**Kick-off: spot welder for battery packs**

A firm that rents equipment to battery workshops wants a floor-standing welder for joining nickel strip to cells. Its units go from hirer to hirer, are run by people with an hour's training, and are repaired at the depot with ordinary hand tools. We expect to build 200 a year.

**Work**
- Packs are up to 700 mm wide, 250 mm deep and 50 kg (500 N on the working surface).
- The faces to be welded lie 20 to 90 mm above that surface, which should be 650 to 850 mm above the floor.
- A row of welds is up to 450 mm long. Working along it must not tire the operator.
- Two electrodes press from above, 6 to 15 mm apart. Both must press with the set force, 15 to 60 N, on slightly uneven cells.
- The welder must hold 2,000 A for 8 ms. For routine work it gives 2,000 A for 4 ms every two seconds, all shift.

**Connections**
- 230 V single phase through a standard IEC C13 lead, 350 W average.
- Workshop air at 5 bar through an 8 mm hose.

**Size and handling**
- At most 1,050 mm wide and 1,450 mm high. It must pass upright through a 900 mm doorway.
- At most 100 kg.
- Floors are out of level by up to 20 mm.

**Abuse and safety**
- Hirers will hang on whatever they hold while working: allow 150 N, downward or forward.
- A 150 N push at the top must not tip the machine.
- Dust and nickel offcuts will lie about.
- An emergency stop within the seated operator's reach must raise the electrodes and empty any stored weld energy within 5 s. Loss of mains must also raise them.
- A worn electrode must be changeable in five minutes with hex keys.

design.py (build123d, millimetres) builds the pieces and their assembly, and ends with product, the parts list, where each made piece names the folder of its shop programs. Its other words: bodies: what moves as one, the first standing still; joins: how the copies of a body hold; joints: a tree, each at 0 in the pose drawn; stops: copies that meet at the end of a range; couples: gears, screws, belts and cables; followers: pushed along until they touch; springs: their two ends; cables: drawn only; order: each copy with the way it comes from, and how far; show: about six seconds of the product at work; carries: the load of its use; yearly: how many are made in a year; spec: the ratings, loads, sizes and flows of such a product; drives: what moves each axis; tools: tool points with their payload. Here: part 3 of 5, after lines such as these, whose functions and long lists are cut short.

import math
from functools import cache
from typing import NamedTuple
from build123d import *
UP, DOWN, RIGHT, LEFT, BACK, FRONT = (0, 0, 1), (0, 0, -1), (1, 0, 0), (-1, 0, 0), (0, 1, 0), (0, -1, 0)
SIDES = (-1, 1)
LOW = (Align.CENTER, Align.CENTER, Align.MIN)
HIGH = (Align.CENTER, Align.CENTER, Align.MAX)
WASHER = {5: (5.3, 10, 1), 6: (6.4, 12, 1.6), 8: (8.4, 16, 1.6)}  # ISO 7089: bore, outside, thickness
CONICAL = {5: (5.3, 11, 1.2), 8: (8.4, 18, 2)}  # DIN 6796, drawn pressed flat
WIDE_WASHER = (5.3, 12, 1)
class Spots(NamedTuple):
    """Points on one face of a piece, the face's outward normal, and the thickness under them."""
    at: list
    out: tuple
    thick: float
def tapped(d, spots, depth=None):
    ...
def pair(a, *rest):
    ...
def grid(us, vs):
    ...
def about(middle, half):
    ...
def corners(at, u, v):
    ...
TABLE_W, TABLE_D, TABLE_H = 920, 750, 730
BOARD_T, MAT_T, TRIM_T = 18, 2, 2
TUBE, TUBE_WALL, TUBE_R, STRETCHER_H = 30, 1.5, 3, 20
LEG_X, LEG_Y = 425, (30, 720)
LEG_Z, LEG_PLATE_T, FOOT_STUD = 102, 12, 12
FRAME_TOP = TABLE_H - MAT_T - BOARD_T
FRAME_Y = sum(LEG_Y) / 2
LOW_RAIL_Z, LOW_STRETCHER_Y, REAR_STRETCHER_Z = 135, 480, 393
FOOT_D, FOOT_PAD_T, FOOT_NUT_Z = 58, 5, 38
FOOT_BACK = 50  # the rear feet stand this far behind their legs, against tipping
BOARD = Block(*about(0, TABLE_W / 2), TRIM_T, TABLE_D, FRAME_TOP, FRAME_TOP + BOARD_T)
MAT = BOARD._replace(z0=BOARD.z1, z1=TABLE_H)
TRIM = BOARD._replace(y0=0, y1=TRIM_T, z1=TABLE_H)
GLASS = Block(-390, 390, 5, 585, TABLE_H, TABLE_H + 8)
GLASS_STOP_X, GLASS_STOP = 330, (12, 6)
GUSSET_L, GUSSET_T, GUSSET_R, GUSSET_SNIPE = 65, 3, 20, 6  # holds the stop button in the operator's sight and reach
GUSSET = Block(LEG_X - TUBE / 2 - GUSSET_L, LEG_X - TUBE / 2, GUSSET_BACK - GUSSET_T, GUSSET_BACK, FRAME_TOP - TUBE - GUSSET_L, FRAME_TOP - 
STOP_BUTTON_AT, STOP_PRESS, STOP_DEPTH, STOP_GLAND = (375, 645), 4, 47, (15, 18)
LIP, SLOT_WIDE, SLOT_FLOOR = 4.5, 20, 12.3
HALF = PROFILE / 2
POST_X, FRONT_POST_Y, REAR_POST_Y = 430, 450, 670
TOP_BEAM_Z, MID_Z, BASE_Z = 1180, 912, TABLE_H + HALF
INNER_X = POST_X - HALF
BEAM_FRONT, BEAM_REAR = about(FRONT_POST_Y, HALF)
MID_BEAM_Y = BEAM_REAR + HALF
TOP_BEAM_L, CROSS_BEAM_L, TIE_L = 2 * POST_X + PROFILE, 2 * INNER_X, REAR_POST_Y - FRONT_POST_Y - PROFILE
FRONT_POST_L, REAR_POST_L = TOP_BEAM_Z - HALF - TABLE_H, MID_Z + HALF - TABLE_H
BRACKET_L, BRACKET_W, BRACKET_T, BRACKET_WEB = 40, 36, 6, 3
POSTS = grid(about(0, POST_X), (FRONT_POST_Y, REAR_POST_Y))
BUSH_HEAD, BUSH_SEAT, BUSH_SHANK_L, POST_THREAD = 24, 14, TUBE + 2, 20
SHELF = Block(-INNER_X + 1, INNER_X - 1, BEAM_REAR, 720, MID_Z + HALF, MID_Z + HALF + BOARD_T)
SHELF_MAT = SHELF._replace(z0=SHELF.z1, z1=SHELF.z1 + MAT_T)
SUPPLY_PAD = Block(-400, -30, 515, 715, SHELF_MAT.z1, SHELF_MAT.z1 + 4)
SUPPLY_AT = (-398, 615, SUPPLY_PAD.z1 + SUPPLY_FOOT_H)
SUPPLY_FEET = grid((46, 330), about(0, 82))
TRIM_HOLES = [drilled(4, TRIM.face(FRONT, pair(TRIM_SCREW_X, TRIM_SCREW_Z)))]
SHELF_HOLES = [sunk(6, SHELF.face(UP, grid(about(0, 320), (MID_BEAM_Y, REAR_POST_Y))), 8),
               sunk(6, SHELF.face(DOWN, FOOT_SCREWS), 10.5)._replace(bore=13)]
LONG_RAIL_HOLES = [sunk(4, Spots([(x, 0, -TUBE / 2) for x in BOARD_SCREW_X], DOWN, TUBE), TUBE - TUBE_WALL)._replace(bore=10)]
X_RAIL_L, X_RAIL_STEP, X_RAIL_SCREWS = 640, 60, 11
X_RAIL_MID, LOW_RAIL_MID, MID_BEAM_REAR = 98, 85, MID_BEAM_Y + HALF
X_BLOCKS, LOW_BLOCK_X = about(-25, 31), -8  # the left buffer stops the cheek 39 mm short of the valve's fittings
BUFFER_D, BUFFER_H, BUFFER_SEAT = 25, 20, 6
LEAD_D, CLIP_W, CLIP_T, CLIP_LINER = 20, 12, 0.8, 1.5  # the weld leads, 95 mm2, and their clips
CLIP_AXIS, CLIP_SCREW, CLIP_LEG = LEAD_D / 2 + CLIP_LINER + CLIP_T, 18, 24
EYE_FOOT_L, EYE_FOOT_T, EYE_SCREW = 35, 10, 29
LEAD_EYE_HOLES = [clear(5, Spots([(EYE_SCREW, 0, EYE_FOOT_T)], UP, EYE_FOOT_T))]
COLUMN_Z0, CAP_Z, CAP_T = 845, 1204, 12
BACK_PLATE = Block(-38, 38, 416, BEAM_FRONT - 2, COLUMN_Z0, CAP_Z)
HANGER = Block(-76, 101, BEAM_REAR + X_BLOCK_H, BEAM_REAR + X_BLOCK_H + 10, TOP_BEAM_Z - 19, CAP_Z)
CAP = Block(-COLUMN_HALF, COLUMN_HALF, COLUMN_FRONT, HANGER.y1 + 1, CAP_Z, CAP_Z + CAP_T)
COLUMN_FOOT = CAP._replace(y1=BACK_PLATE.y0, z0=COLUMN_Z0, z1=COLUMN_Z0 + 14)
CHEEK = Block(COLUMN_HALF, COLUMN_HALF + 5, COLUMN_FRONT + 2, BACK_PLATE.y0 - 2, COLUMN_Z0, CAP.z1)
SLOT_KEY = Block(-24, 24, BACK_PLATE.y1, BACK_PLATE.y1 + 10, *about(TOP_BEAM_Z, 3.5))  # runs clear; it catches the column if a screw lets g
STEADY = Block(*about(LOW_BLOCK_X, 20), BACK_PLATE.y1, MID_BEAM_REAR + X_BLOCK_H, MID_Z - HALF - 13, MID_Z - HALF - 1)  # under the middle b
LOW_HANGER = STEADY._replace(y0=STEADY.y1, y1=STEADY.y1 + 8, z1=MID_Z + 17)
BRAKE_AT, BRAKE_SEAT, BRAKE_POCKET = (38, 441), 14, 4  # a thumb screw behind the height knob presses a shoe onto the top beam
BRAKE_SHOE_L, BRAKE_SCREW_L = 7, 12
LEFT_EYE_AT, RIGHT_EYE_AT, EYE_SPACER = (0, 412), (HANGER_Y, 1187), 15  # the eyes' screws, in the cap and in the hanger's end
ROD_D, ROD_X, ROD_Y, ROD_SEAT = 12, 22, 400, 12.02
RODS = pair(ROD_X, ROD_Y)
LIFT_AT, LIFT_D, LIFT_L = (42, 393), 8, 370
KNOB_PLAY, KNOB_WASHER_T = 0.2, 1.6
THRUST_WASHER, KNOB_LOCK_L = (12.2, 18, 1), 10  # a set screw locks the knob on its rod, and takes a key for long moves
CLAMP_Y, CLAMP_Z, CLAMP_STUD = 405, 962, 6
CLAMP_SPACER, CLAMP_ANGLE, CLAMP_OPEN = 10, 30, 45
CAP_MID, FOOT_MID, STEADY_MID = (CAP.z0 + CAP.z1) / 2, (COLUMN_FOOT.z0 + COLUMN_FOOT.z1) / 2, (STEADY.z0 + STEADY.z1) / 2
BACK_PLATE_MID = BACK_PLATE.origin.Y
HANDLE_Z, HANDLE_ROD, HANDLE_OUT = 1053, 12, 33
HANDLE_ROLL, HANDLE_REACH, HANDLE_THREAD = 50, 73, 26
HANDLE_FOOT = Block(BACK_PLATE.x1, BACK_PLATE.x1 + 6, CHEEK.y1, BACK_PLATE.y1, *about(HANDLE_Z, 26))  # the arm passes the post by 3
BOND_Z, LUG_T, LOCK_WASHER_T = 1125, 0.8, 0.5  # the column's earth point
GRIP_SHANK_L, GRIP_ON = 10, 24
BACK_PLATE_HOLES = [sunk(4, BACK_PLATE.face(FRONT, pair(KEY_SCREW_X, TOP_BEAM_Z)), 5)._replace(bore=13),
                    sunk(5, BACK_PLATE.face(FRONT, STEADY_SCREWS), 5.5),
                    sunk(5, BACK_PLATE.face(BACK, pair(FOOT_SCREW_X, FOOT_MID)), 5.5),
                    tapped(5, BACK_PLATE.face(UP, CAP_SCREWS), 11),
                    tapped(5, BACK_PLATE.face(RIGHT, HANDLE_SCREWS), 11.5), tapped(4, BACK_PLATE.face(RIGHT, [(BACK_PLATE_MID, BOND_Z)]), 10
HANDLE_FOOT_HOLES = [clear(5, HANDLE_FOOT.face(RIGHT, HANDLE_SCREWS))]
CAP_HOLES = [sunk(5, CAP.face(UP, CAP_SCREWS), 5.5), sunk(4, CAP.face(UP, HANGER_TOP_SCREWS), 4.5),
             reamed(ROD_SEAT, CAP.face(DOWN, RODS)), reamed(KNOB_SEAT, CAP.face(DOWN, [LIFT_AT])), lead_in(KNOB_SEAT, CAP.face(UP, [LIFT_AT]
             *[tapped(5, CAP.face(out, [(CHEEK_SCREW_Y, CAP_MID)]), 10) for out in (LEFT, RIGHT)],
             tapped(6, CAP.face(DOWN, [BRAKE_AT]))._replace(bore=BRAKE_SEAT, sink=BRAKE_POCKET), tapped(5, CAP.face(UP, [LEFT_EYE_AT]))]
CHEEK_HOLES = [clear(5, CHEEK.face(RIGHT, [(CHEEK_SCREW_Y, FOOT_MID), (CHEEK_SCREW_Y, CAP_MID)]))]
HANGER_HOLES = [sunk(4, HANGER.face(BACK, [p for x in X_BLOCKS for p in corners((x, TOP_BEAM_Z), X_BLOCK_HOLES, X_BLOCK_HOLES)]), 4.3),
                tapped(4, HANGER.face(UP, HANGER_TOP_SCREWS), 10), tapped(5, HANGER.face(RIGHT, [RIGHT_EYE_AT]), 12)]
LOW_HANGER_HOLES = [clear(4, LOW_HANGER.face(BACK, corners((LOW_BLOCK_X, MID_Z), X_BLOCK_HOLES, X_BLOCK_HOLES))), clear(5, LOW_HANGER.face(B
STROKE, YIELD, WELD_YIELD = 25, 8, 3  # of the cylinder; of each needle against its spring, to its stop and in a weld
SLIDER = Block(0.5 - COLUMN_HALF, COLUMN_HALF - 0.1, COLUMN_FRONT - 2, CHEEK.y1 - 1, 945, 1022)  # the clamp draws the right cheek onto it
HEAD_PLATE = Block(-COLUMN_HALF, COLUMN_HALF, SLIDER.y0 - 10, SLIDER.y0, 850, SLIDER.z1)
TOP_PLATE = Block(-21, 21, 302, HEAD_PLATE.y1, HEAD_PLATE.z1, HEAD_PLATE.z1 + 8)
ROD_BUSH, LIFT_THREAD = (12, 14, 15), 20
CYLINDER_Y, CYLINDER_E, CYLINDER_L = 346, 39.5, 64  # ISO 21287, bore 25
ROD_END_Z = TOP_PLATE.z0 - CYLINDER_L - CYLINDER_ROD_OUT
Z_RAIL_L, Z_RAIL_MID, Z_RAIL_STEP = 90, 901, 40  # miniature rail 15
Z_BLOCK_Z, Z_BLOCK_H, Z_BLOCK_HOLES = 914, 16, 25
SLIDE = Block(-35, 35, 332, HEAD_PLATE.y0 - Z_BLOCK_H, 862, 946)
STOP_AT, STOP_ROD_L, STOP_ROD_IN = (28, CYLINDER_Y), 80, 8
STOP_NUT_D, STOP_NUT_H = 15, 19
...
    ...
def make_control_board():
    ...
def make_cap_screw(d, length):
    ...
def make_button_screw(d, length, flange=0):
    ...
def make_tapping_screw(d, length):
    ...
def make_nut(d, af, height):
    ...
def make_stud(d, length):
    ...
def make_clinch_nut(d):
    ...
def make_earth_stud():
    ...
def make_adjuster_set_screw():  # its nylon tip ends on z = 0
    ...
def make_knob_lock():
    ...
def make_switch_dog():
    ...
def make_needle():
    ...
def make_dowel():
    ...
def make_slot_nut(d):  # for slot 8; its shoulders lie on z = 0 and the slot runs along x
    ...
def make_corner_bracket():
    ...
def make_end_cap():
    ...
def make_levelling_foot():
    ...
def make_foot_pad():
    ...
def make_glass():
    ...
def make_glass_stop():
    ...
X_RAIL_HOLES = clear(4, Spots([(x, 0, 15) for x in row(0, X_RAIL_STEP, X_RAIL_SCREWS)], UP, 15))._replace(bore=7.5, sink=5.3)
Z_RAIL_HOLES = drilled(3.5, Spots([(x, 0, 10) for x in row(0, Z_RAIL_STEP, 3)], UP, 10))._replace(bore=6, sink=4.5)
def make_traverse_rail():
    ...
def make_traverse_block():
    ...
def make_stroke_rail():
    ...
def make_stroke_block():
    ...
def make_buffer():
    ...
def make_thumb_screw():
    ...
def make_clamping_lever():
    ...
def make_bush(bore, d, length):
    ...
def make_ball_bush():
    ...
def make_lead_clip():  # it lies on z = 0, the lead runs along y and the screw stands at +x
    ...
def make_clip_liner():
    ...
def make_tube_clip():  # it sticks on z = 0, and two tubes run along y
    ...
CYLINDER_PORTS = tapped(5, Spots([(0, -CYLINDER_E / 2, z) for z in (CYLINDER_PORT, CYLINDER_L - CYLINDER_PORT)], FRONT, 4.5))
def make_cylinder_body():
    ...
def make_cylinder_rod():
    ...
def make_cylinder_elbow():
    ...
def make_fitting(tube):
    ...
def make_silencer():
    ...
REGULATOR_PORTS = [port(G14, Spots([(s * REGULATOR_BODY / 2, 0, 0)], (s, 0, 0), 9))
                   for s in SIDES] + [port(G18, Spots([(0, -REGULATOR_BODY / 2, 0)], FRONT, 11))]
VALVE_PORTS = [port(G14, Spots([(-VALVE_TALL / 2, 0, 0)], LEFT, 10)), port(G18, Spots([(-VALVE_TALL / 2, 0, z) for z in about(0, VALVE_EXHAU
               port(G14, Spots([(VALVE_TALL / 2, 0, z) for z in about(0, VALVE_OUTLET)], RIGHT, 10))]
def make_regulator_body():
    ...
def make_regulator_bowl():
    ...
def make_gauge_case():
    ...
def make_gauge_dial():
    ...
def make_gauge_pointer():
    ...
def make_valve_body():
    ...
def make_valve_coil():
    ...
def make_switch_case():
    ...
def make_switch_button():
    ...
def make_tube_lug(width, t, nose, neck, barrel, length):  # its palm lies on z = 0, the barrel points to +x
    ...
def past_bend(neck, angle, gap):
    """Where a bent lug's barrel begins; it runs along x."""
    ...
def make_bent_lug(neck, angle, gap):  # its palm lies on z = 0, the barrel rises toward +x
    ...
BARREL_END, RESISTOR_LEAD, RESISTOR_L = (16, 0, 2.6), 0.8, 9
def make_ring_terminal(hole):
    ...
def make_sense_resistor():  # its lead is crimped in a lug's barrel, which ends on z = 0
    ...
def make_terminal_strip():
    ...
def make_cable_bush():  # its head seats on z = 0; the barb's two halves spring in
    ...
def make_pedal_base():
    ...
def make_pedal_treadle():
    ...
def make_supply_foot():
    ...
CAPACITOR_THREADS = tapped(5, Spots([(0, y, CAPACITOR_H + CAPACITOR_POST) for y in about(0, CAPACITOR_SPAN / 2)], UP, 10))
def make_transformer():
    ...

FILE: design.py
def make_capacitor():
    r = CAPACITOR_D / 2
    with BuildPart() as part:
        revolve(outline(Plane.XZ, [(0, 0), (r - 2, 0), (r, 2), (r, CAPACITOR_H - 12), (r - 1.5, CAPACITOR_H - 10), (r, CAPACITOR_H - 8), (r, CAPACITOR_H),
                                   (0, CAPACITOR_H)]), Axis.Z)
        peg((0, 0, 0), DOWN, *CAPACITOR_STUD)
        with Locations(*CAPACITOR_THREADS.at):
            Cylinder(6.5, CAPACITOR_POST, align=HIGH)
        cut([CAPACITOR_THREADS])
    return part.part


def flanged_unit(length, width, height, span, hole, t):
    with BuildPart() as part:
        slab(*about(0, span / 2 + 5), *about(0, width / 2), 0, t)
        slab(*about(0, length / 2), *about(0, width / 2), 0, height)
        chamfer(part.edges().group_by(Axis.Z)[-1], 1.5)
        for x in about(0, span / 2):
            peg((x, 0, 0), UP, hole, t, Mode.SUBTRACT)
    return part.part


def make_rectifier():
    return flanged_unit(44, 32, 22, RECTIFIER_HOLES, 4.5, 5)


def make_charge_relay():
    return flanged_unit(36, 32, RELAY_H, RELAY_HOLES, 4.5, 5)


def make_charge_resistor():
    length, width, height = CHARGE_RESISTOR
    with BuildPart() as part:
        Box(length, 26, height, align=LOW)
        chamfer(part.edges().filter_by(Axis.X).group_by(Axis.Z)[-1], 4)
        Box(length, width, 5, align=LOW)
        with GridLocations(*CHARGE_RESISTOR_HOLES, 2, 2):
            Cylinder(2.2, 5, align=LOW, mode=Mode.SUBTRACT)
    return part.part


def make_fuse_holder():
    with BuildPart() as part:
        revolve(outline(Plane.XZ, [(0, -42), (6, -42), (6, -14), (8, -14), (8, 0), (9.5, 0), (9.5, 3), (7.5, 3), (7.5, 12), (0, 12)]), Axis.Z)
        slab(-8, 8, -0.6, 0.6, 10, 12, Mode.SUBTRACT)
    return part.part


STANDOFF_THREADS = [tapped(8, Spots([(0, 0, z)], out, STANDOFF_THREAD)) for z, out in ((0, DOWN), (STANDOFF_H, UP))]


def make_output_standoff():
    r = STANDOFF_D / 2
    return turned([(0, 0), (r, 0), (r, 7), (r - 3, 10), (r - 3, STANDOFF_H - 10), (r, STANDOFF_H - 7), (r, STANDOFF_H), (0, STANDOFF_H)], STANDOFF_THREADS)


def make_bleed_resistor():
    return flanged_unit(30, 16, 14, BLEEDER_HOLES, 3.3, 2)

DIODE_THREAD = tapped(6, Spots([(0, 0, DIODE_H)], UP, 10))


def make_freewheel_diode():
    with BuildPart() as part:
        with BuildSketch():
            SlotOverall(39.6, 19)
            with GridLocations(DIODE_HOLES, 1, 2, 1):
                Circle(2, mode=Mode.SUBTRACT)
        extrude(amount=DIODE_BASE)
        Cylinder(9.4, 10, align=LOW)
        Cylinder(6.5, DIODE_H, align=LOW)
        cut([DIODE_THREAD])
    return part.part


PSU_THREADS = tapped(3, Spots([(x, 0, 0) for x in about(0, PSU_HOLES / 2)], DOWN, 4))
FAN_THREADS = tapped(4, Spots([(x, y, 0) for x, y in corners((0, 0), FAN_HOLES, FAN_HOLES)], DOWN, 8))
SENSOR_THREADS = tapped(4, SENSOR.face(RIGHT, SENSOR_SCREWS)._replace(thick=8))
DISPLAY_THREADS = tapped(3, Spots([(x, y, 0) for x, y in corners((0, 0), *DISPLAY_HOLES)], DOWN, 7))


def make_low_voltage_supply():
    with BuildPart() as part:
        slab(-39, 25, -25.5, 25.5, 0, 28)
        slab(25, 39, -25.5, 25.5, 0, 14)
        with Locations((-7, 0, 28)), GridLocations(9, 10, 6, 4):
            Cylinder(2, 2, mode=Mode.SUBTRACT)
        cut([PSU_THREADS])
    return part.part


def make_fan():
    with BuildPart() as part:
        with BuildSketch():
            RectangleRounded(80, 80, 4)
            Circle(38.2, mode=Mode.SUBTRACT)
        extrude(amount=25)
        Cylinder(17.5, 23, align=LOW)
        with PolarLocations(27, 4, 45):
            Box(24, 3, 2, align=LOW)
        with Locations((0, 0, 13)), PolarLocations(26, 7):
            Box(20, 18, 1.2, rotation=(40, 0, 0))
        cut([FAN_THREADS])
    return part.part


def make_filter_mat():
    return holed_block(FILTER_MAT, FILTER_MAT_HOLES)


def make_current_sensor():
    with BuildPart() as part:
        Box(*SENSOR.size, align=LOW)
        with Locations(SENSOR.own(SENSOR.origin.X, *OUTPUT_SLOTS[1][:2])):
            Box(SENSOR.size[0], BUS_W + 2, 8, mode=Mode.SUBTRACT)
        cut([SENSOR_THREADS])
    return part.part


def make_thermostat():
    with BuildPart() as part:
        extrude(hexagon(17, 0), 4)
        peg((0, 0, 4), UP, 15, 9)
        peg((0, 0, 0), DOWN, 4, 4)
    return part.part


def make_resistor_thermostat():
    with BuildPart() as part:
        slab(*CUTOUT)
        fillet(part.edges().filter_by(Axis.X).group_by(Axis.Z)[-1], 1.5)
        slab(0, CUTOUT.x0, -2.5, 2.5, 0, LUG_T)
        peg((0, 0, 0), UP, CUTOUT.size[1], LUG_T)
        peg((0, 0, 0), UP, 4.3, LUG_T, Mode.SUBTRACT)
    return part.part


def make_mains_inlet():
    with BuildPart() as part:
        extrude(outline(Plane.XY, [(-15.5, -25.7), (15.5, -25.7), (25, -5), (25, 5), (15.5, 25.7), (-15.5, 25.7), (-25, 5), (-25, -5)]), 3, dir=UP)
        with BuildSketch():
            RectangleRounded(INLET_CUT[0] - 0.5, INLET_CUT[1] - 0.5, 2)
        extrude(amount=-24)
        slab(-12, 12, -21.5, -5.5, -14, 3, Mode.SUBTRACT)
        for x, y in ((-7, -15), (0, -11), (7, -15)):
            slab(*about(x, 1), *about(y, 2), -14, -1)
        slab(-10, 10, 8, 20, 3, 6)  # rocker
        slab(-10, 10, -3, 4, 3, 4)  # fuse drawer
        for x in about(0, INLET_SCREW):
            peg((x, 0, 0), UP, 3.4, 3, Mode.SUBTRACT)
    return part.part


PLUG_L, PIN_CIRCLE = 40, 7.5


def make_socket(pins):
    with BuildPart() as part:
        revolve(outline(Plane.XZ, [(0, -7.5), (8, -7.5), (8, -2.5), (9.5, -2.5), (9.5, 0), (8, 0), (8, 11.5), (6.6, 11.5), (6.6, 1), (0, 1)]), Axis.Z)
        with PolarLocations(PIN_CIRCLE / 2, pins):
            Cylinder(0.75, 8, align=LOW)
    return part.part


def make_plug(pins):
    with BuildPart() as part:
        revolve(outline(Plane.XZ, [(0, 1), (6.45, 1), (6.45, 11.5), (8, 11.5), (8, 4.5), (9.5, 4.5), (9.5, 15), (8.5, 15), (8.5, 28), (5.5, PLUG_L),
                                   (0, PLUG_L)]), Axis.Z)
        with PolarLocations(PIN_CIRCLE / 2, pins):
            Cylinder(0.8, 9, align=LOW, mode=Mode.SUBTRACT)
    return part.part


def make_display():
    with BuildPart() as part:
        slab(-48, 48, -20, 20, 0.4, 8)
        slab(-50, 50, -31, 31, 8, 9.6)
        slab(-45, -5, 8, 26, 9.6, 18)
        with Locations(*DISPLAY_THREADS.at):
            Cylinder(2.75, 8, align=LOW)
        cut([DISPLAY_THREADS])
    return part.part


def make_stop_button():
    return turned([(0, -12), (11, -12), (11, 0), (14.7, 0), (14.7, 11), (9.1, 11), (9.1, 5 - STOP_PRESS), (0, 5 - STOP_PRESS)])


def make_stop_mushroom():
    return turned([(0, 5), (9, 5), (9, 20), (20, 22), (20, 33), (13, 38), (0, 39)])


def make_stop_contacts():
    with BuildPart() as part:
        slab(-15, 15, -19, 19, -STOP_DEPTH, -GUSSET_T)
        extrude(hexagon(STOP_GLAND[0], -STOP_DEPTH), amount=-STOP_GLAND[1])
        peg((0, 0, -GUSSET_T), DOWN, 22, 12 - GUSSET_T, Mode.SUBTRACT)
    return part.part


def make_dial_encoder():
    with BuildPart() as part:
        slab(-6, 6, -6.5, 6.5, -7, 0)
        peg((0, 0, 0), UP, 7, 7)
        peg((0, 0, 0), UP, 6.1, 7, Mode.SUBTRACT)
    return part.part


def make_dial_shaft():
    with BuildPart() as part:
        peg((0, 0, 0), UP, 6, 20)
        slab(1.5, 3, -3, 3, 10, 20, Mode.SUBTRACT)
    return part.part


def make_air_plug():
    return turned([(2.5, 0), (7, 0), (7, 20), (8.5, 20), (8.5, 26), (5.5, 26), (5.5, 34), (4, 36), (5.5, 38), (4, 46), (2.5, 46)])


def make_dial_knob():
    with BuildPart() as part:
        revolve(outline(Plane.XZ, [(2.995, 8), (14, 8), (12.5, 23), (0, 23), (0, 20), (2.995, 20)]), Axis.Z)
        slab(1.5, 3, -3, 3, 10, 20)  # drives the shaft's flat
    return part.part


# ================================================================ where each copy stands
def seats(place, holes, lift=0):
    """The places of screws in a set of holes, or of what lies lift above their seats."""
    return [place * frame_at(Vector(p) + Vector(holes.out) * (lift - holes.sink), holes.out) for p in holes.at]


def far_seats(place, holes, lift=0):
    """The same at the holes' other ends, looking the other way."""
    return [s * Pos(0, 0, holes.sink - holes.depth - lift) * Rot(180, 0, 0) for s in seats(place, holes)]


def nut_under(screw, thick, along):
    """A slot nut in the profile that lies thick below a screw's head."""
    return frame_at((screw * Pos(0, 0, -thick - LIP)).position, tuple(screw.z_axis.direction), along)


def slanted(side, angle):
    return side * math.sin(math.radians(angle)), 0, math.cos(math.radians(angle))


def bracket_sites(s):
    """Corner, the two legs' directions, and the profiles under the two legs."""
    inward, x, inner, k = (-s, 0, 0), s * POST_X, s * INNER_X, 1 + (s > 0)
    front, rear, low_tie, mid_tie = f"Front post-{k}", f"Rear post-{k}", f"Side tie-{k}", f"Side tie-{k + 2}"
    rear_y, low, high = REAR_POST_Y - HALF, BASE_Z + HALF, MID_Z - HALF
    return [((x, BEAM_REAR, low), BACK, UP, low_tie, front), ((x, rear_y, low), FRONT, UP, low_tie, rear),
            ((inner, REAR_POST_Y, low), inward, UP, "Cross beam-1", rear), ((inner, rear_y, BASE_Z), inward, FRONT, "Cross beam-1", low_tie),
            ((x, BEAM_REAR, high), BACK, DOWN, mid_tie, front), ((x, rear_y, high), FRONT, DOWN, mid_tie, rear),
            ((inner, REAR_POST_Y, high), inward, DOWN, "Cross beam-2", rear), ((inner, BEAM_REAR, MID_Z), inward, FRONT, "Cross beam-3", front),
            ((inner, FRONT_POST_Y, TOP_BEAM_Z - HALF), inward, DOWN, "Top beam-1", front)]


ALONG_Y, UPRIGHT = Rot(0, 0, 90), Rot(0, -90, 0)
LEGS = grid(about(0, LEG_X), LEG_Y)
FEET = [(x, y + FOOT_BACK * (y == LEG_Y[1])) for x, y in LEGS]
TOP_RAIL_Z = FRAME_TOP - TUBE / 2
BRACKETS = bracket_sites(-1) + bracket_sites(1)
SUPPLY = Pos(SUPPLY_AT)
REGULATOR = Pos(REGULATOR_X, REGULATOR_Y, REGULATOR_Z)
VALVE = Pos(VALVE_X, VALVE_Y, VALVE_Z)
PEDAL = Pos(PEDAL_AT) * Rot(0, 0, PEDAL_TURN)
X_RAILS = [frame_at((X_RAIL_MID, BEAM_REAR, TOP_BEAM_Z), BACK), frame_at((LOW_RAIL_MID, MID_BEAM_REAR, MID_Z), BACK)]
Z_RAIL = frame_at((0, HEAD_PLATE.y0, Z_RAIL_MID), FRONT, UP)
STOP_BUTTON = frame_at((STOP_BUTTON_AT[0], GUSSET.y0, STOP_BUTTON_AT[1]), FRONT)
INSULATORS = [Pos(-INSULATOR.origin.X, INSULATOR.origin.Y, INSULATOR.z1) * Rot(0, 180, 0), INSULATOR.place]
CYLINDER = frame_at((0, CYLINDER_Y, TOP_PLATE.z0), DOWN, BACK)
HANDLE = Pos(HANDLE_FOOT.x1, HANDLE_FOOT.origin.Y, HANDLE_Z) * Rot(-HANDLE_ROLL, 0, 0)
CONTROL = SUPPLY * frame_at((CONTROL_AT[0], WALL_IN - CONTROL_SPACER, CONTROL_AT[1]), FRONT)
SWITCHES = [frame_at((s * SPRING_BLOCK.x1, PLUNGER_Y - s * SWITCH_PIN, SWITCH_Z), (s, 0, 0), (0, s, 0)) for s in SIDES]
FEED_SCREWS = seats(SUPPLY * MINUS_BUS.place, MINUS_BUS_HOLES[1], LUG_T) + seats(SUPPLY * PLUS_BUS.place, PLUS_BUS_HOLES[2], LUG_T)
BOARD_JOINTS = [p for holes in SWITCH_BOARD_HOLES for p in seats(SUPPLY * SWITCH_BOARD.place, holes)]
OUTPUT_BRACKETS = [SUPPLY * Pos(0, y, z) * OUTPUT_BRACKET.place for y, z in OUTPUT_SEATS]
LEAD_CLIPS = [SUPPLY * frame_at((OUTPUT_BRACKET.x1, y, z + OUTPUT_CLIP_Z), RIGHT, BACK) for y, z in OUTPUT_SEATS]
LEAD_EYES = [seat * Pos(-EYE_SCREW, 0, 0) for seat in (Pos(*LEFT_EYE_AT, CAP.z1 + EYE_SPACER), frame_at((HANGER.x1, *RIGHT_EYE_AT), RIGHT, DOWN))]
STUDS = [("Supply chassis-1", (CHASSIS_STUD[0], WALL_OUT, CHASSIS_STUD[1]), FRONT, slanted(-1, 110), CHASSIS_T),
         ("Supply cover-1", (*COVER_STUD, CASE_H), DOWN, LEFT, SKIN),
         ("Supply bezel-1", (-BEZEL_L, *BEZEL_STUD), RIGHT, UP, SKIN),
         ("Supply rear panel-1", (CASE_L, *REAR_STUD), LEFT, UP, SKIN)]  # sheet, place, way, the lug's way, thickness
CLINCH_NUTS = [*[("Supply chassis-1", p) for k in ("wall", "sill", "inlet", "filter") for p in far_seats(SUPPLY, CHASSIS_HOLES[k])],
               *[("Supply rear panel-1", p) for k in ("end", "near", "far") for p in far_seats(SUPPLY, REAR_HOLES[k])],
               *[("Bezel strap-1", p) for p in far_seats(SUPPLY * STRAP.place, STRAP_HOLES[0])]]
CHARGER = ("rectifier", "charge resistor", "relay")
OUTPUTS = [SUPPLY * Pos(OUTPUT_X, y, z + t / 2) for y, z, t in OUTPUT_SLOTS]


def on_wall(at):
    return SUPPLY * frame_at((at[0], WALL_IN, at[1]), FRONT)


def at_end(x, at, out):
    return SUPPLY * frame_at((x, *at), out, (0, out[0], 0))


def outside_wall(at, lift=0):
    return SUPPLY * frame_at((at[0], WALL_OUT + lift, at[1]), BACK, LEFT)


def both(block, holes, k, lift=0):
    return [p for s in SIDES for p in seats(block.hand(s).place, holes(s)[k], lift)]


P = {
    "Leg": [Pos(x, y, (LEG_Z + FRAME_TOP) / 2) * UPRIGHT for x, y in LEGS],
    "Long rail": [Pos(0, y, TOP_RAIL_Z) for y in LEG_Y],
    "Top side rail": [frame_at((s * LEG_X, FRAME_Y, TOP_RAIL_Z), (0, 0, s), BACK) for s in SIDES],
    "Side rail": [*[Pos(s * LEG_X, FRAME_Y, LOW_RAIL_Z) * ALONG_Y for s in SIDES], Pos(0, FRAME_Y, TOP_RAIL_Z) * ALONG_Y],
    "Stretcher": [Pos(0, LOW_STRETCHER_Y, LOW_RAIL_Z), Pos(0, LEG_Y[1], REAR_STRETCHER_Z)],
    "Leg plate": [Pos(x, y, LEG_Z - LEG_PLATE_T) for x, y in FEET[::2]],
    "Rear leg plate": [Pos(x, y, LEG_Z - LEG_PLATE_T) for x, y in FEET[1::2]],
    "Post bush": [Pos(x, y, FRAME_TOP) for x, y in POSTS],
    "Levelling foot": [Pos(x, y, 0) for x, y in FEET],
    "Foot nut": [Pos(x, y, FOOT_NUT_Z) for x, y in FEET],
    "Trim screw": seats(TRIM.place, TRIM_HOLES[0]),
    "Glass stop": [frame_at((s * GLASS_STOP_X, GLASS.y1 + GLASS_STOP[0] / 2 + 1, TABLE_H), DOWN) for s in SIDES],
    "Front post": [Pos(s * POST_X, FRONT_POST_Y, TABLE_H + FRONT_POST_L / 2) * UPRIGHT for s in SIDES],
    "Rear post": [Pos(s * POST_X, REAR_POST_Y, TABLE_H + REAR_POST_L / 2) * UPRIGHT for s in SIDES],
    "Side tie": [Pos(s * POST_X, (FRONT_POST_Y + REAR_POST_Y) / 2, z) * ALONG_Y for z in (BASE_Z, MID_Z) for s in SIDES],
    "Cross beam": [Pos(0, REAR_POST_Y, BASE_Z), Pos(0, REAR_POST_Y, MID_Z), Pos(0, MID_BEAM_Y, MID_Z)],
    "Top beam": [Pos(0, FRONT_POST_Y, TOP_BEAM_Z)],
    "End cap": [frame_at((s * TOP_BEAM_L / 2, FRONT_POST_Y, TOP_BEAM_Z), (s, 0, 0)) for s in SIDES],
    "Corner bracket": [frame_at(corner, b, a) for corner, a, b, _, _ in BRACKETS],
    "Bracket screw": [frame_at(Vector(corner) + Vector(u) * HALF + Vector(v) * BRACKET_T, v) for corner, a, b, _, _ in BRACKETS for u, v in ((a, b), (b, a))],
    "Bridge washer": [frame_at((x, y, FRAME_TOP - BUSH_SHANK_L), DOWN) for x, y in POSTS],
    "Shelf screw": seats(SHELF.place, SHELF_HOLES[0]),
    "Traverse rail": X_RAILS,
    "Traverse rail screw": [p for rail in X_RAILS for p in seats(rail, X_RAIL_HOLES)],
    "Traverse block": [*[frame_at((x, BEAM_REAR, TOP_BEAM_Z), BACK) for x in X_BLOCKS], frame_at((LOW_BLOCK_X, MID_BEAM_REAR, MID_Z), BACK)],
    "Buffer": [X_RAILS[0] * Pos(s * (X_RAIL_L + BUFFER_D) / 2, 0, 0) for s in SIDES],
    "Hanger screw": seats(HANGER.place, HANGER_HOLES[0]),
    "Low hanger screw": seats(LOW_HANGER.place, LOW_HANGER_HOLES[0]),
    "Steady screw": seats(LOW_HANGER.place, LOW_HANGER_HOLES[1]),
    "Key screw": seats(BACK_PLATE.place, BACK_PLATE_HOLES[0]),
    "Column screw": [*seats(BACK_PLATE.place, BACK_PLATE_HOLES[1]), *seats(BACK_PLATE.place, BACK_PLATE_HOLES[2]), *seats(CAP.place, CAP_HOLES[0])],
    "Cap screw": seats(CAP.place, CAP_HOLES[1]),
    "Cheek": [CHEEK.hand(s).place for s in SIDES],
    "Cheek screw": [*far_seats(CHEEK.hand(-1).place, CHEEK_HOLES[0]), *seats(CHEEK.place, CHEEK_HOLES[0])],
    "Guide rod": [Pos(x, y, COLUMN_Z0) for x, y in RODS],
    "Rod set screw": [frame_at((x, y - ROD_D / 2 - 10, FOOT_MID), FRONT) for x, y in RODS],
    "Brake screw": [Pos(*BRAKE_AT, TOP_BEAM_Z + HALF + BRAKE_SHOE_L + BRAKE_SCREW_L)],
    "Lead clip": LEAD_CLIPS,
    "Clip screw": [p * Pos(CLIP_SCREW, 0, 2 * CLIP_T) for p in LEAD_CLIPS],
    "Lead eye": LEAD_EYES,
    "Long eye screw": seats(LEAD_EYES[0], LEAD_EYE_HOLES[0]),
    "Eye screw": seats(LEAD_EYES[1], LEAD_EYE_HOLES[0]),
    "Tube clip": [Pos(TUBE_RISE_X, BEAM_CLIP_Y, TOP_BEAM_Z + HALF), *[frame_at((x, SUPPLY_AT[1] - CASE_HALF, TUBE_RUN_Z), FRONT, UP) for x in WALL_CLIP_X]],
    "Handle screw": seats(HANDLE_FOOT.place, HANDLE_FOOT_HOLES[0]),
    "Rod bush": [frame_at((x, y, z), out) for z, out in ((SLIDER.z0, UP), (SLIDER.z1, DOWN)) for x, y in RODS],
    "Slider screw": seats(SLIDER.place, SLIDER_HOLES[3]),
    "Stroke rail screw": seats(Z_RAIL, Z_RAIL_HOLES),
    "Slide screw": seats(SLIDE.place, SLIDE_HOLES[0]),
    "Spring block screw": seats(SLIDE.place, SLIDE_HOLES[1]),
    "Top plate screw": seats(TOP_PLATE.place, TOP_PLATE_HOLES[0]) + seats(TOP_PLATE.place, TOP_PLATE_HOLES[1]),
    "Cylinder elbow": [frame_at((CYLINDER * Pos(p)).position, LEFT, FRONT) for p in CYLINDER_PORTS.at],
    "Stop lug screw": seats(HEAD_PLATE.place, HEAD_PLATE_HOLES[4]),
    "Stop rod nut": [Pos(*STOP_AT, SLIDE.z1), Pos(*STOP_AT, STOP_LUG.z1 + STROKE + STOP_NUT_H)],
    "Ball bush": [Pos(x, y, z) for z in (BUSH_Z, BUSH_Z + BALL_BUSH_L) for x, y in PLUNGERS],
    "Plunger": [frame_at((x, y, COLLAR_Z), UP, (s, 0, 0)) for s, (x, y) in zip(SIDES, PLUNGERS)],
    "Needle spring": [Pos(x, y, COLLAR_Z + COLLAR_H) for x, y in PLUNGERS],
    "Force adjuster": [Pos(x, y, ADJUSTER_Z[0]) for x, y in PLUNGERS],
    "Adjuster set screw": [frame_at((s * (PLUNGER_X + ADJUSTER_D / 2), PLUNGER_Y, ADJUSTER_LOCK_Z), (s, 0, 0)) for s in SIDES],
    "Turn pin": [Pos(x, y, NEEDLE_ARM.z0 + 2) for x, y in pair(*TURN_PIN_AT)],
    "Plunger screw": both(NEEDLE_ARM, needle_arm_holes, 0),
    "Electrode block screw": both(ELECTRODE_BLOCK, electrode_block_holes, 0),
    "Holder washer": both(ELECTRODE_BLOCK, electrode_block_holes, 1, HOLDER.size[1]),
    "Holder screw": both(ELECTRODE_BLOCK, electrode_block_holes, 1, HOLDER.size[1] + WASHER[5][2]),
    "Lug screw": both(ELECTRODE_BLOCK, electrode_block_holes, 2, SMALL_LUG[1]),
    "Needle": [Pos(s * NEEDLE_X, NEEDLE_Y, NEEDLE_Z) for s in SIDES],
    "Needle clamp": [Pos(-NEEDLE_CLAMP.origin.X, NEEDLE_CLAMP.origin.Y, NEEDLE_CLAMP.z1) * Rot(0, 180, 0), NEEDLE_CLAMP.place],
    "Clamp screw": [frame_at((s * x, NEEDLE_CLAMP.y0 - LUG_T * k, z), FRONT) for s in SIDES for k, (x, z) in enumerate(CLAMP_SCREWS)],
    "Sense lug": [frame_at((s * CLAMP_SCREW_X, NEEDLE_CLAMP.y0, CLAMP_SCREWS[1][1]), FRONT, UP) for s in SIDES],
    "Switch screw": [p * Pos(x, 0, SWITCH_T) for p in SWITCHES for x in about(0, SWITCH_HOLES / 2)],
    "Terminal insulator": INSULATORS,
    "Insulator screw": [p for place in INSULATORS for p in seats(place, INSULATOR_HOLES[0])],
    "Terminal screw": both(TERMINAL, terminal_holes, 0),
    "Terminal bolt": both(TERMINAL, terminal_holes, 1, BIG_LUG[1]),
    "Terminal nut": [frame_at((s * TERMINAL_BOLT[0], TERMINAL.y1 + SMALL_LUG[1], TERMINAL_BOLT[1]), BACK) for s in SIDES],
    "Lead lug": [frame_at((s * TERMINAL_BOLT[0], TERMINAL.y0, TERMINAL_BOLT[1]), FRONT, slanted(s, LEAD_TILT[s])) for s in SIDES],
    "Upper jumper lug": [frame_at((s * TERMINAL_BOLT[0], TERMINAL.y1, TERMINAL_BOLT[1]), BACK, DOWN) for s in SIDES],
    "Jumper lug": [frame_at((s * ELECTRODE_BLOCK.x1, LUG_Y, HOLDER_MID), (s, 0, 0), (0, math.cos(math.radians(LUG_TILT)), math.sin(math.radians(LUG_TILT))))
                   for s in SIDES],
    "Box screw": far_seats(SENSE_BOX.place, SENSE_BOX_HOLES[1]),
    "Terminal strip": [frame_at((STRIP_AT[0], SENSE_BOX.y1 - BOX_FLOOR, STRIP_AT[1]), FRONT)],
    "Strip screw": far_seats(SENSE_BOX.place, SENSE_BOX_HOLES[2], 4.5),
    "Cable bush": seats(SENSE_BOX.place, SENSE_BOX_HOLES[5]),
    "Lid screw": seats(SENSE_LID.place, SENSE_LID_HOLES[0]),
    "Air plate screw": seats(AIR_PLATE.place, AIR_PLATE_HOLES[0]),
    "Valve screw": seats(AIR_PLATE.place, AIR_PLATE_HOLES[1], VALVE_T),
    "Regulator screw": seats(AIR_PLATE.place, AIR_PLATE_HOLES[2], HANGER_T),
    "Gauge": seats(REGULATOR, REGULATOR_PORTS[2]),
    "Supply fitting": [*seats(REGULATOR, REGULATOR_PORTS[0]), *seats(REGULATOR, REGULATOR_PORTS[1]), *seats(VALVE, VALVE_PORTS[0])],
    "Cylinder fitting": seats(VALVE, VALVE_PORTS[2]),
    "Silencer": seats(VALVE, VALVE_PORTS[1]),
    "Air plug": [frame_at((-370, 840, 8.5), BACK)],
    "Supply foot": [SUPPLY * Pos(x, y, 0) for x, y in SUPPLY_FEET],
    "Supply foot washer": seats(SHELF.place, SHELF_HOLES[1]),
    "Supply foot screw": seats(SHELF.place, SHELF_HOLES[1], WASHER[6][2]),
    "Transformer screw": seats(SUPPLY, CHASSIS_HOLES["transformer"]),
    "Bank spacer": far_seats(SUPPLY, CHASSIS_HOLES["bank"]),
    "Bank spacer screw": seats(SUPPLY, CHASSIS_HOLES["bank"]),
    "Bank screw": seats(SUPPLY * BANK_PLATE.place, BANK_PLATE_HOLES[1]),

    "Capacitor": [SUPPLY * Pos(x, y, BANK_PLATE.z1) for x, y in CAPACITORS],
    "Capacitor nut": seats(SUPPLY * BANK_PLATE.place, BANK_PLATE_HOLES[0]),
    "Clinch nut M3": [p for _, p in CLINCH_NUTS],
    "Clinch nut M5": far_seats(SUPPLY, REAR_HOLES["brackets"]),
    "Clinch nut M6": far_seats(SUPPLY, CHASSIS_HOLES["feet"]),
    "Earth stud": [SUPPLY * frame_at(*s[1:4]) for s in STUDS],
    "Charger screw": [p for k in CHARGER for p in seats(SUPPLY, CHASSIS_HOLES[k])],
    "Charger nut": [p for k in CHARGER for p in far_seats(SUPPLY, CHASSIS_HOLES[k], 5)],
    "Resistor screw": seats(SUPPLY, CHASSIS_HOLES["bleeder"]),
    "Resistor nut": far_seats(SUPPLY, CHASSIS_HOLES["bleeder"], 2),
    "Freewheel diode": [SUPPLY * Pos(x, y, PLUS_BUS.z1) for x, y in DIODES],
    "Diode spacer": [SUPPLY * Pos(x, y, PLUS_BUS.z1 + DIODE_H) for x, y in DIODES],
    "Diode screw": seats(SUPPLY * PLUS_BUS.place, PLUS_BUS_HOLES[3], DIODE_BASE),
    "Link screw": seats(SUPPLY * DIODE_LINK.place, DIODE_LINK_HOLES[0]),
    "Anode screw": seats(SUPPLY * DIODE_LINK.place, DIODE_LINK_HOLES[1]),
    "Low voltage screw": seats(SUPPLY, CHASSIS_HOLES["psu"]),
    "Board spacer": [on_wall(p) for p in CONTROL_SCREWS],
    "Board screw": seats(SUPPLY, CHASSIS_HOLES["control"]) + seats(CONTROL, CONTROL_BOARD_HOLES[0]),
    "Plus screw": seats(SUPPLY * PLUS_BUS.place, PLUS_BUS_HOLES[0]),
    "Source post": seats(SUPPLY * MINUS_BUS.place, MINUS_BUS_HOLES[0]),
    "Board washer": BOARD_JOINTS,
    "Board spring washer": [p * Pos(0, 0, WIDE_WASHER[2]) for p in BOARD_JOINTS],
    "Source screw": seats(SUPPLY * SWITCH_BOARD.place, SWITCH_BOARD_HOLES[0], WIDE_WASHER[2] + CONICAL[5][2]),
    "Drain screw": seats(SUPPLY * SWITCH_BOARD.place, SWITCH_BOARD_HOLES[1], WIDE_WASHER[2] + CONICAL[5][2]),
    "Thermostat": seats(SUPPLY * DRAIN_BUS.place, DRAIN_BUS_HOLES[2]),
    "Wire screw": FEED_SCREWS,
    "Ring terminal": [p * Pos(0, 0, -LUG_T) * Rot(0, 0, turn) for p, turn in zip(FEED_SCREWS, (180, 180, 180, 180, 90, 90))],
    "Earth lock washer": [on_wall(EARTH_AT) * Rot(0, 0, 180), SUPPLY * frame_at((EARTH_AT[0], WALL_OUT, EARTH_AT[1]), BACK, RIGHT),
                          frame_at((BACK_PLATE.x1, BACK_PLATE_MID, BOND_Z), RIGHT, DOWN)],
    "Fan screw": seats(SUPPLY, REAR_HOLES["fan"]),
    "Sensor screw": seats(SUPPLY * OUTPUT_PLATE.place, OUTPUT_PLATE_HOLES[0]),
    "Panel screw": seats(SUPPLY * OUTPUT_PLATE.place, OUTPUT_PLATE_HOLES[1]),
    "Inlet screw": seats(SUPPLY, CHASSIS_HOLES["inlet"], 3),
    "Filter screw": seats(SUPPLY * FILTER_FRAME.place, FILTER_FRAME_HOLES[0]),
    "Socket nut": [*[at_end(CASE_L, p, RIGHT) for p in END_SOCKETS], *[outside_wall(p) for p in WALL_SOCKETS]],
    "Display screw": seats(SUPPLY, BEZEL_HOLES[2]),
    "Case screw": [*seats(SUPPLY, CHASSIS_HOLES["rear"]), *seats(SUPPLY, BEZEL_HOLES[0]), *seats(SUPPLY, BEZEL_HOLES[1]), *seats(SUPPLY, COVER_HOLES[0]),
                   *seats(SUPPLY, COVER_HOLES[1])],
    "Lead guard screw": seats(SUPPLY * GUARD.place, GUARD_HOLES[0]),
    "Output bracket": OUTPUT_BRACKETS,
    "Output bracket screw": [p for place in OUTPUT_BRACKETS for p in seats(place, OUTPUT_BRACKET_HOLES[0])],
    "Output standoff": [SUPPLY * Pos(OUTPUT_X, y, z) for y, z in OUTPUT_SEATS],
    "Standoff screw": [p for place in OUTPUT_BRACKETS for p in seats(place, OUTPUT_BRACKET_HOLES[1])],
    "Output washer": [p * Pos(0, 0, BIG_LUG[1]) for p in OUTPUTS],
    "Output bolt": [p * Pos(0, 0, BIG_LUG[1] + CONICAL[8][2]) for p in OUTPUTS],
    "Output boot": [p * frame_at((ANGLE_LUG_REACH, 0, -8), DOWN) for p in OUTPUTS],
}
CUTOUT_NUT = 3  # the charge resistor's upper front nut also clamps its thermostat's lug
P["Resistor thermostat"] = [P["Charger nut"][CUTOUT_NUT]]
P["Charger nut"][CUTOUT_NUT] = P["Resistor thermostat"][0] * Pos(0, 0, LUG_T)
P["Board fixing screw"] = [p for rail in P["Long rail"] for p in seats(rail, LONG_RAIL_HOLES[0])]
P["Bridge bolt"] = [p * Pos(0, 0, WASHER[8][2]) for p in P["Bridge washer"]]
P["Switch dog"] = [p for plunger in P["Plunger"] for p in seats(plunger, PLUNGER_HOLES[1])]
P["Sense resistor"] = [p * frame_at(BARREL_END, RIGHT) for p in (*P["Sense lug"], P["Ring terminal"][-1])]
for use, nut, sheet in zip(SOCKET_PINS, P["Socket nut"], (SKIN, SKIN, CHASSIS_T, CHASSIS_T)):
    P[f"{use} socket"] = P[f"{use} plug"] = [nut * Pos(0, 0, -sheet)]
P["Earth lock washer"] += [p * Pos(0, 0, s[4]) for p, s in zip(P["Earth stud"], STUDS)]
P["Earth lug"] = [p * Pos(0, 0, LOCK_WASHER_T) for p in P["Earth lock washer"]]
P["Earth lug"].append(P["Earth lug"][3] * Pos(0, 0, LUG_T) * Rot(0, 0, -70))  # the bezel's and the cover's wires meet on the chassis' stud
P["Earth screw"], P["Earth nut"] = ([P["Earth lug"][k] * Pos(0, 0, LUG_T) for k in lugs] for lugs in ((0, 2), (1, 7, 4, 5, 6)))
P["Buffer screw"] = [p * Pos(0, 0, BUFFER_SEAT) for p in P["Buffer"]]
P["Lead sleeve"] = [p * frame_at((BIG_LUG[3] + 2, 0, BIG_LUG[4] / 2 + 0.5), RIGHT) for p in P["Lead lug"]]
P["Jumper sleeve"] = [p * past_bend(*bend) * frame_at((SMALL_LUG[5] - JUMPER_SLEEVE_L, 0, SMALL_LUG[4] / 2 + 0.5), RIGHT)
                      for lug, bend in (("Upper jumper lug", STEEP_BEND), ("Jumper lug", SHALLOW_BEND)) for p in P[lug]]
P.update({"Foot pad": P["Levelling foot"], "Force switch": SWITCHES, "Force switch button": SWITCHES, "Gauge dial": P["Gauge"], "Gauge pointer": P["Gauge"],
          "Clip liner": LEAD_CLIPS, "Output lug": OUTPUTS})

# each slot nut: its screw, what the screw passes through, the slot's direction, the profile
SLOT_NUTS = {
    "Slot nut M8": [(P["Bracket screw"][2 * k + leg], BRACKET_T, site[1] if leg == 0 else FRONT if "tie" in site[4] else DOWN if site[2] == DOWN else UP,
                     site[3 + leg]) for k, site in enumerate(BRACKETS) for leg in (0, 1)],
    "Slot nut M6": [*[(p, BOARD_T - SHELF_HOLES[0].sink, RIGHT, f"Cross beam-{2 + (p.position.Y < REAR_POST_Y - HALF)}") for p in P["Shelf screw"]],
                    *[(p, BUFFER_SEAT, way, "Top beam-1") for p, way in zip(P["Buffer screw"], (LEFT, RIGHT))],
                    *[(p, AIR_PLATE.size[1], way, host) for p, (way, host) in zip(P["Air plate screw"],
                            ((RIGHT, "Top beam-1"), (RIGHT, "Top beam-1"), (UP, "Front post-1")))]],
    "Slot nut M4": [(p, X_RAIL_HOLES.depth - X_RAIL_HOLES.sink, RIGHT, host) for rail, host in zip(X_RAILS, ("Top beam-1", "Cross beam-3"))
                    for p in seats(rail, X_RAIL_HOLES)],
}
P.update({name: [nut_under(*n[:3]) for n in nuts] for name, nuts in SLOT_NUTS.items()})


def at(name, shape):
    return [place * shape for place in P[name]]


if __name__ == "__main__":
    assembly = Compound(children=[
        *at("Leg", make_leg()),  # Leg
        *at("Long rail", make_long_rail()),  # Long rail
        *at("Top side rail", make_top_side_rail()),  # Top side rail
        *at("Side rail", make_side_rail()),  # Side rail
        *at("Stretcher", make_stretcher()),  # Stretcher
        *at("Leg plate", make_leg_plate()),  # Leg plate
        *at("Rear leg plate", make_rear_leg_plate()),  # Rear leg plate
        *at("Post bush", make_post_bush()),  # Post bush
        GUSSET.place * make_stop_gusset(),  # Stop gusset-1
        *at("Levelling foot", make_levelling_foot()),  # Levelling foot
        *at("Foot pad", make_foot_pad()),  # Foot pad
        *at("Foot nut", make_nut(12, 18, 10.8)),  # Foot nut
        BOARD.place * make_table_board(),  # Table board-1
        *at("Board fixing screw", make_tapping_screw(4.2, 16)),  # Board fixing screw
        MAT.place * make_table_mat(),  # Table mat-1
        TRIM.place * make_front_trim(),  # Front trim-1
        *at("Trim screw", make_tapping_screw(3.5, 16)),  # Trim screw
        GLASS.place * make_glass(),  # Glass-1
        *at("Glass stop", make_glass_stop()),  # Glass stop
        *at("Front post", make_front_post()),  # Front post
        *at("Rear post", make_rear_post()),  # Rear post
        *at("Side tie", make_side_tie()),  # Side tie
        *at("Cross beam", make_cross_beam()),  # Cross beam
        *at("Top beam", make_top_beam()),  # Top beam
        *at("End cap", make_end_cap()),  # End cap
        *at("Corner bracket", make_corner_bracket()),  # Corner bracket
        *at("Bracket screw", make_button_screw(8, 16, 16)),  # Bracket screw
        *at("Slot nut M8", make_slot_nut(8)),  # Slot nut M8
        *at("Slot nut M6", make_slot_nut(6)),  # Slot nut M6
        *at("Slot nut M4", make_slot_nut(4)),  # Slot nut M4
        *at("Bridge washer", ring(*WASHER[8])),  # Bridge washer
        *at("Bridge bolt", make_cap_screw(8, 70)),  # Bridge bolt
        SHELF.place * make_shelf(),  # Shelf-1
        *at("Shelf screw", make_cap_screw(6, 20)),  # Shelf screw
        SHELF_MAT.place * make_shelf_mat(),  # Shelf mat-1
        SUPPLY_PAD.place * make_supply_pad(),  # Supply pad-1
        *at("Traverse rail", make_traverse_rail()),  # Traverse rail
        *at("Traverse rail screw", make_cap_screw(4, 20)),  # Traverse rail screw
        *at("Traverse block", make_traverse_block()),  # Traverse block
        *at("Buffer", make_buffer()),  # Buffer
        *at("Buffer screw", make_cap_screw(6, 16)),  # Buffer screw
        HANGER.place * make_hanger(),  # Hanger-1
        *at("Hanger screw", make_cap_screw(4, 10)),  # Hanger screw
        LOW_HANGER.place * make_low_hanger(),  # Low hanger-1
        *at("Low hanger screw", make_cap_screw(4, 12)),  # Low hanger screw
        BACK_PLATE.place * make_back_plate(),  # Back plate-1
        SLOT_KEY.place * make_slot_key(),  # Slot key-1
        *at("Key screw", make_cap_screw(4, 16)),  # Key screw
        STEADY.place * make_steady_plate(),  # Steady plate-1
        *at("Steady screw", make_cap_screw(5, 16)),  # Steady screw
        Pos(*BRAKE_AT, TOP_BEAM_Z + HALF) * make_brake_shoe(),  # Brake shoe-1
        *at("Brake screw", make_thumb_screw()),  # Brake screw
        COLUMN_FOOT.place * make_column_foot(),  # Column foot-1
        CAP.place * make_column_cap(),  # Column cap-1
        *at("Column screw", make_cap_screw(5, 16)),  # Column screw
        *at("Cap screw", make_cap_screw(4, 16)),  # Cap screw
        *at("Cheek", deburred(make_cheek(), CHEEK.size[0])),  # Cheek
        *at("Cheek screw", make_button_screw(5, 12)),  # Cheek screw
        *at("Guide rod", make_guide_rod()),  # Guide rod
        *at("Rod set screw", make_stud(5, 10)),  # Rod set screw
        HANDLE_FOOT.place * make_handle_foot(),  # Handle foot-1
        *at("Handle screw", make_cap_screw(5, 16)),  # Handle screw
        HANDLE * make_handle_arm(),  # Handle arm-1
        HANDLE * frame_at(HANDLE_END - HANDLE_WAY * GRIP_ON, tuple(HANDLE_WAY), BACK) * make_handle_grip(),  # Handle grip-1
        Pos(*LIFT_AT, KNOB_Z + KNOB_TOP - KNOB_LOCK_L) * make_stud(LIFT_D, LIFT_L),  # Height screw-1
        Pos(*LIFT_AT, CAP.z1) * ring(*THRUST_WASHER),  # Thrust washer-1
        Pos(*LIFT_AT, KNOB_Z) * make_height_knob(),  # Height knob-1
        Pos(*LIFT_AT, KNOB_Z + KNOB_TOP) * make_knob_lock(),  # Knob set screw-1
        frame_at((*LIFT_AT, CAP.z0 - KNOB_PLAY), DOWN) * ring(8.4, 15, KNOB_WASHER_T),  # Height screw washer-1
        frame_at((*LIFT_AT, CAP.z0 - KNOB_PLAY - KNOB_WASHER_T), DOWN, BACK) * make_nut(8, 13, 6.8),  # Height screw nut-1
        SLIDER.place * make_height_slider(),  # Height slider-1
        *at("Rod bush", make_bush(*ROD_BUSH)),  # Rod bush
        frame_at((CHEEK.x1, CLAMP_Y, CLAMP_Z), RIGHT) * ring(6.4, 12, CLAMP_SPACER),  # Clamp spacer-1
        frame_at((CHEEK.x1 + CLAMP_SPACER, CLAMP_Y, CLAMP_Z), RIGHT, FRONT) * Rot(0, 0, CLAMP_ANGLE) * make_clamping_lever(),  # Clamping lever-1
        HEAD_PLATE.place * make_head_plate(),  # Head plate-1
        *at("Slider screw", make_cap_screw(5, 25)),  # Slider screw
        Z_RAIL * make_stroke_rail(),  # Stroke rail-1
        *at("Stroke rail screw", make_cap_screw(3, 12)),  # Stroke rail screw
        frame_at((0, HEAD_PLATE.y0, Z_BLOCK_Z), FRONT, UP) * make_stroke_block(),  # Stroke block-1
        SLIDE.place * make_stroke_slide(),  # Stroke slide-1
        *at("Slide screw", make_cap_screw(3, 20)),  # Slide screw
        TOP_PLATE.place * make_top_plate(),  # Top plate-1
        *at("Top plate screw", make_button_screw(5, 16)),  # Top plate screw
        CYLINDER * make_cylinder_body(),  # Cylinder body-1
        CYLINDER * make_cylinder_rod(),  # Cylinder rod-1
        *at("Cylinder elbow", make_cylinder_elbow()),  # Cylinder elbow
        Pos(0, CYLINDER_Y, ROD_END_Z) * make_floating_joint(),  # Floating joint-1
        STOP_LUG.place * make_stop_lug(),  # Stop lug-1
        *at("Stop lug screw", make_cap_screw(6, 16)),  # Stop lug screw
        Pos(*STOP_AT, SLIDE.z1 - STOP_ROD_IN + STOP_ROD_L) * make_stud(5, STOP_ROD_L),  # Stop rod-1
        Pos(*STOP_AT, STOP_LUG.z1 + STROKE) * make_stop_nut(),  # Stop nut-1
        *at("Stop rod nut", make_nut(5, 8, 4.7)),  # Stop rod nut
        SPRING_BLOCK.place * make_spring_block(),  # Spring block-1
        *at("Spring block screw", make_cap_screw(4, 25)),  # Spring block screw
        *at("Ball bush", make_ball_bush()),  # Ball bush
        *at("Plunger", make_plunger()),  # Plunger
        *at("Switch dog", make_switch_dog()),  # Switch dog
        *at("Needle spring", make_needle_spring()),  # Needle spring
        *at("Force adjuster", make_force_adjuster()),  # Force adjuster
        *at("Adjuster set screw", make_adjuster_set_screw()),  # Adjuster set screw
        NEEDLE_ARM.hand(-1).place * make_left_needle_arm(),  # Left needle arm-1
        ELECTRODE_BLOCK.hand(-1).place * make_left_electrode_block(),  # Left electrode block-1
        HOLDER.hand(-1).place * make_left_needle_holder(),  # Left needle holder-1
        TERMINAL.hand(-1).place * make_left_terminal(),  # Left terminal-1
        NEEDLE_ARM.place * make_right_needle_arm(),  # Right needle arm-1
        ELECTRODE_BLOCK.place * make_right_electrode_block(),  # Right electrode block-1
        HOLDER.place * make_right_needle_holder(),  # Right needle holder-1
        LEAF.place * make_needle_leaf(),  # Needle leaf-1
        *at("Terminal insulator", make_terminal_insulator()),  # Terminal insulator
        TERMINAL.place * make_right_terminal(),  # Right terminal-1
        *at("Turn pin", make_dowel()),  # Turn pin
        *at("Plunger screw", make_button_screw(4, 12)),  # Plunger screw
        *at("Electrode block screw", make_cap_screw(4, 20)),  # Electrode block screw
        *at("Holder washer", ring(*WASHER[5])),  # Holder washer
        *at("Holder screw", make_cap_screw(5, 20)),  # Holder screw
        *at("Lug screw", make_cap_screw(8, 12)),  # Lug screw
        *at("Needle", make_needle()),  # Needle
        *at("Needle clamp", make_needle_clamp()),  # Needle clamp
        *at("Clamp screw", make_cap_screw(3, 12)),  # Clamp screw
        *at("Sense lug", make_ring_terminal(3.2)),  # Sense lug
        *at("Sense resistor", make_sense_resistor()),  # Sense resistor
        *at("Force switch", make_switch_case()),  # Force switch
        *at("Force switch button", make_switch_button()),  # Force switch button
        *at("Switch screw", make_cap_screw(2, 10)),  # Switch screw
        *at("Insulator screw", make_cap_screw(5, 20)),  # Insulator screw
        *at("Terminal screw", make_button_screw(5, 16)),  # Terminal screw
        *at("Terminal bolt", make_button_screw(8, 25)),  # Terminal bolt
        *at("Terminal nut", make_nut(8, 13, 6.8)),  # Terminal nut
        *at("Lead lug", make_tube_lug(*BIG_LUG)),  # Lead lug
        *at("Lead sleeve", ring(SHRUNK * BIG_LUG[4], 22, BIG_LUG[5] - 2)),  # Lead sleeve
        *at("Upper jumper lug", make_bent_lug(*STEEP_BEND)),  # Upper jumper lug
        *at("Jumper lug", make_bent_lug(*SHALLOW_BEND)),  # Jumper lug
        *at("Jumper sleeve", ring(SHRUNK * SMALL_LUG[4], 12, JUMPER_SLEEVE_L)),  # Jumper sleeve
        *at("Lead clip", make_lead_clip()),  # Lead clip
        *at("Clip liner", make_clip_liner()),  # Clip liner
        *at("Clip screw", make_button_screw(5, 12)),  # Clip screw
        *at("Lead eye", make_lead_eye()),  # Lead eye
        Pos(*LEFT_EYE_AT, CAP.z1) * ring(5.3, 10, EYE_SPACER),  # Eye spacer-1
        *at("Long eye screw", make_button_screw(5, 35)),  # Long eye screw
        *at("Eye screw", make_button_screw(5, 20)),  # Eye screw
        SENSE_BOX.place * make_sense_box(),  # Sense box-1
        *at("Box screw", make_cap_screw(3, 10)),  # Box screw
        *at("Terminal strip", make_terminal_strip()),  # Terminal strip
        *at("Strip screw", make_cap_screw(2.5, 10)),  # Strip screw
        *at("Cable bush", make_cable_bush()),  # Cable bush
        SENSE_LID.place * make_sense_lid(),  # Sense lid-1
        *at("Lid screw", make_button_screw(3, 8)),  # Lid screw
        AIR_PLATE.place * make_air_plate(),  # Air plate-1
        *at("Air plate screw", make_button_screw(6, 20)),  # Air plate screw
        REGULATOR * Pos(0, 0, REGULATOR_TOP) * make_regulator_bracket(),  # Regulator bracket-1
        *at("Regulator screw", make_button_screw(4, 10)),  # Regulator screw
        REGULATOR * make_regulator_body(),  # Regulator-1
        REGULATOR * make_regulator_bowl(),  # Regulator bowl-1
        REGULATOR * Pos(0, 0, REGULATOR_TOP + HANGER_T) * ring(REGULATOR_NECK, 36, 8),  # Regulator nut-1
        *at("Gauge", make_gauge_case()),  # Gauge
        *at("Gauge dial", make_gauge_dial()),  # Gauge dial
        *at("Gauge pointer", make_gauge_pointer()),  # Gauge pointer
        VALVE * make_valve_body(),  # Valve-1
        VALVE * make_valve_coil(),  # Valve coil-1
        *at("Valve screw", make_cap_screw(4, 30)),  # Valve screw
        *at("Supply fitting", make_fitting(8)),  # Supply fitting
        *at("Cylinder fitting", make_fitting(6)),  # Cylinder fitting
        *at("Silencer", make_silencer()),  # Silencer
        *at("Tube clip", make_tube_clip()),  # Tube clip
        *at("Air plug", make_air_plug()),  # Air plug
        PEDAL * make_pedal_base(),  # Pedal base-1
        PEDAL * make_pedal_treadle(),  # Pedal treadle-1
        SUPPLY * deburred(make_supply_chassis(), CHASSIS_T),  # Supply chassis-1
        *at("Clinch nut M3", make_clinch_nut(3)),  # Clinch nut M3
        *at("Clinch nut M5", make_clinch_nut(5)),  # Clinch nut M5
        *at("Clinch nut M6", make_clinch_nut(6)),  # Clinch nut M6
        *at("Earth stud", make_earth_stud()),  # Earth stud
        *at("Supply foot", make_supply_foot()),  # Supply foot
        *at("Supply foot washer", ring(*WASHER[6])),  # Supply foot washer
        *at("Supply foot screw", make_cap_screw(6, 20)),  # Supply foot screw
        SUPPLY * Pos(TRANSFORMER_X, 0, CHASSIS_T) * make_transformer(),  # Transformer-1
        *at("Transformer screw", make_button_screw(5, 10)),  # Transformer screw
        on_wall(RECTIFIER_AT) * make_rectifier(),  # Rectifier-1
        on_wall(CHARGE_RESISTOR_AT) * make_charge_resistor(),  # Charge resistor-1
        on_wall(RELAY_AT) * make_charge_relay(),  # Charge relay-1
        *at("Charger screw", make_button_screw(4, 12)),  # Charger screw
        *at("Resistor thermostat", make_resistor_thermostat()),  # Resistor thermostat
        *at("Charger nut", make_nut(4, 7, 3.2)),  # Charger nut
        on_wall(PSU_AT) * make_low_voltage_supply(),  # Low voltage supply-1
        *at("Low voltage screw", make_button_screw(3, 4)),  # Low voltage screw
        on_wall(BLEEDER_AT) * make_bleed_resistor(),  # Bleed resistor-1
        *at("Resistor screw", make_button_screw(3, 8)),  # Resistor screw
        *at("Resistor nut", make_nut(3, 5.5, 2.4)),  # Resistor nut
        *at("Board spacer", make_nut(3, 5.5, CONTROL_SPACER)),  # Board spacer
        CONTROL * make_control_board(),  # Control board-1
        *at("Board screw", make_button_screw(3, 6)),  # Board screw
        *at("Bank spacer", make_nut(4, 7, BANK_SPACER)),  # Bank spacer
        *at("Bank spacer screw", make_button_screw(4, 8)),  # Bank spacer screw
        SUPPLY * BANK_PLATE.place * make_bank_plate(),  # Bank plate-1
        *at("Bank screw", make_button_screw(4, 16)),  # Bank screw
        *at("Capacitor", make_capacitor()),  # Capacitor
        *at("Capacitor nut", make_nut(12, 18, 6)),  # Capacitor nut
        SUPPLY * MINUS_BUS.place * make_minus_busbar(),  # Minus busbar-1
        SUPPLY * PLUS_BUS.place * make_plus_busbar(),  # Plus busbar-1
        *at("Plus screw", make_cap_screw(5, 12)),  # Plus screw
        *at("Ring terminal", make_ring_terminal(4.3)),  # Ring terminal
        *at("Wire screw", make_button_screw(4, 5)),  # Wire screw
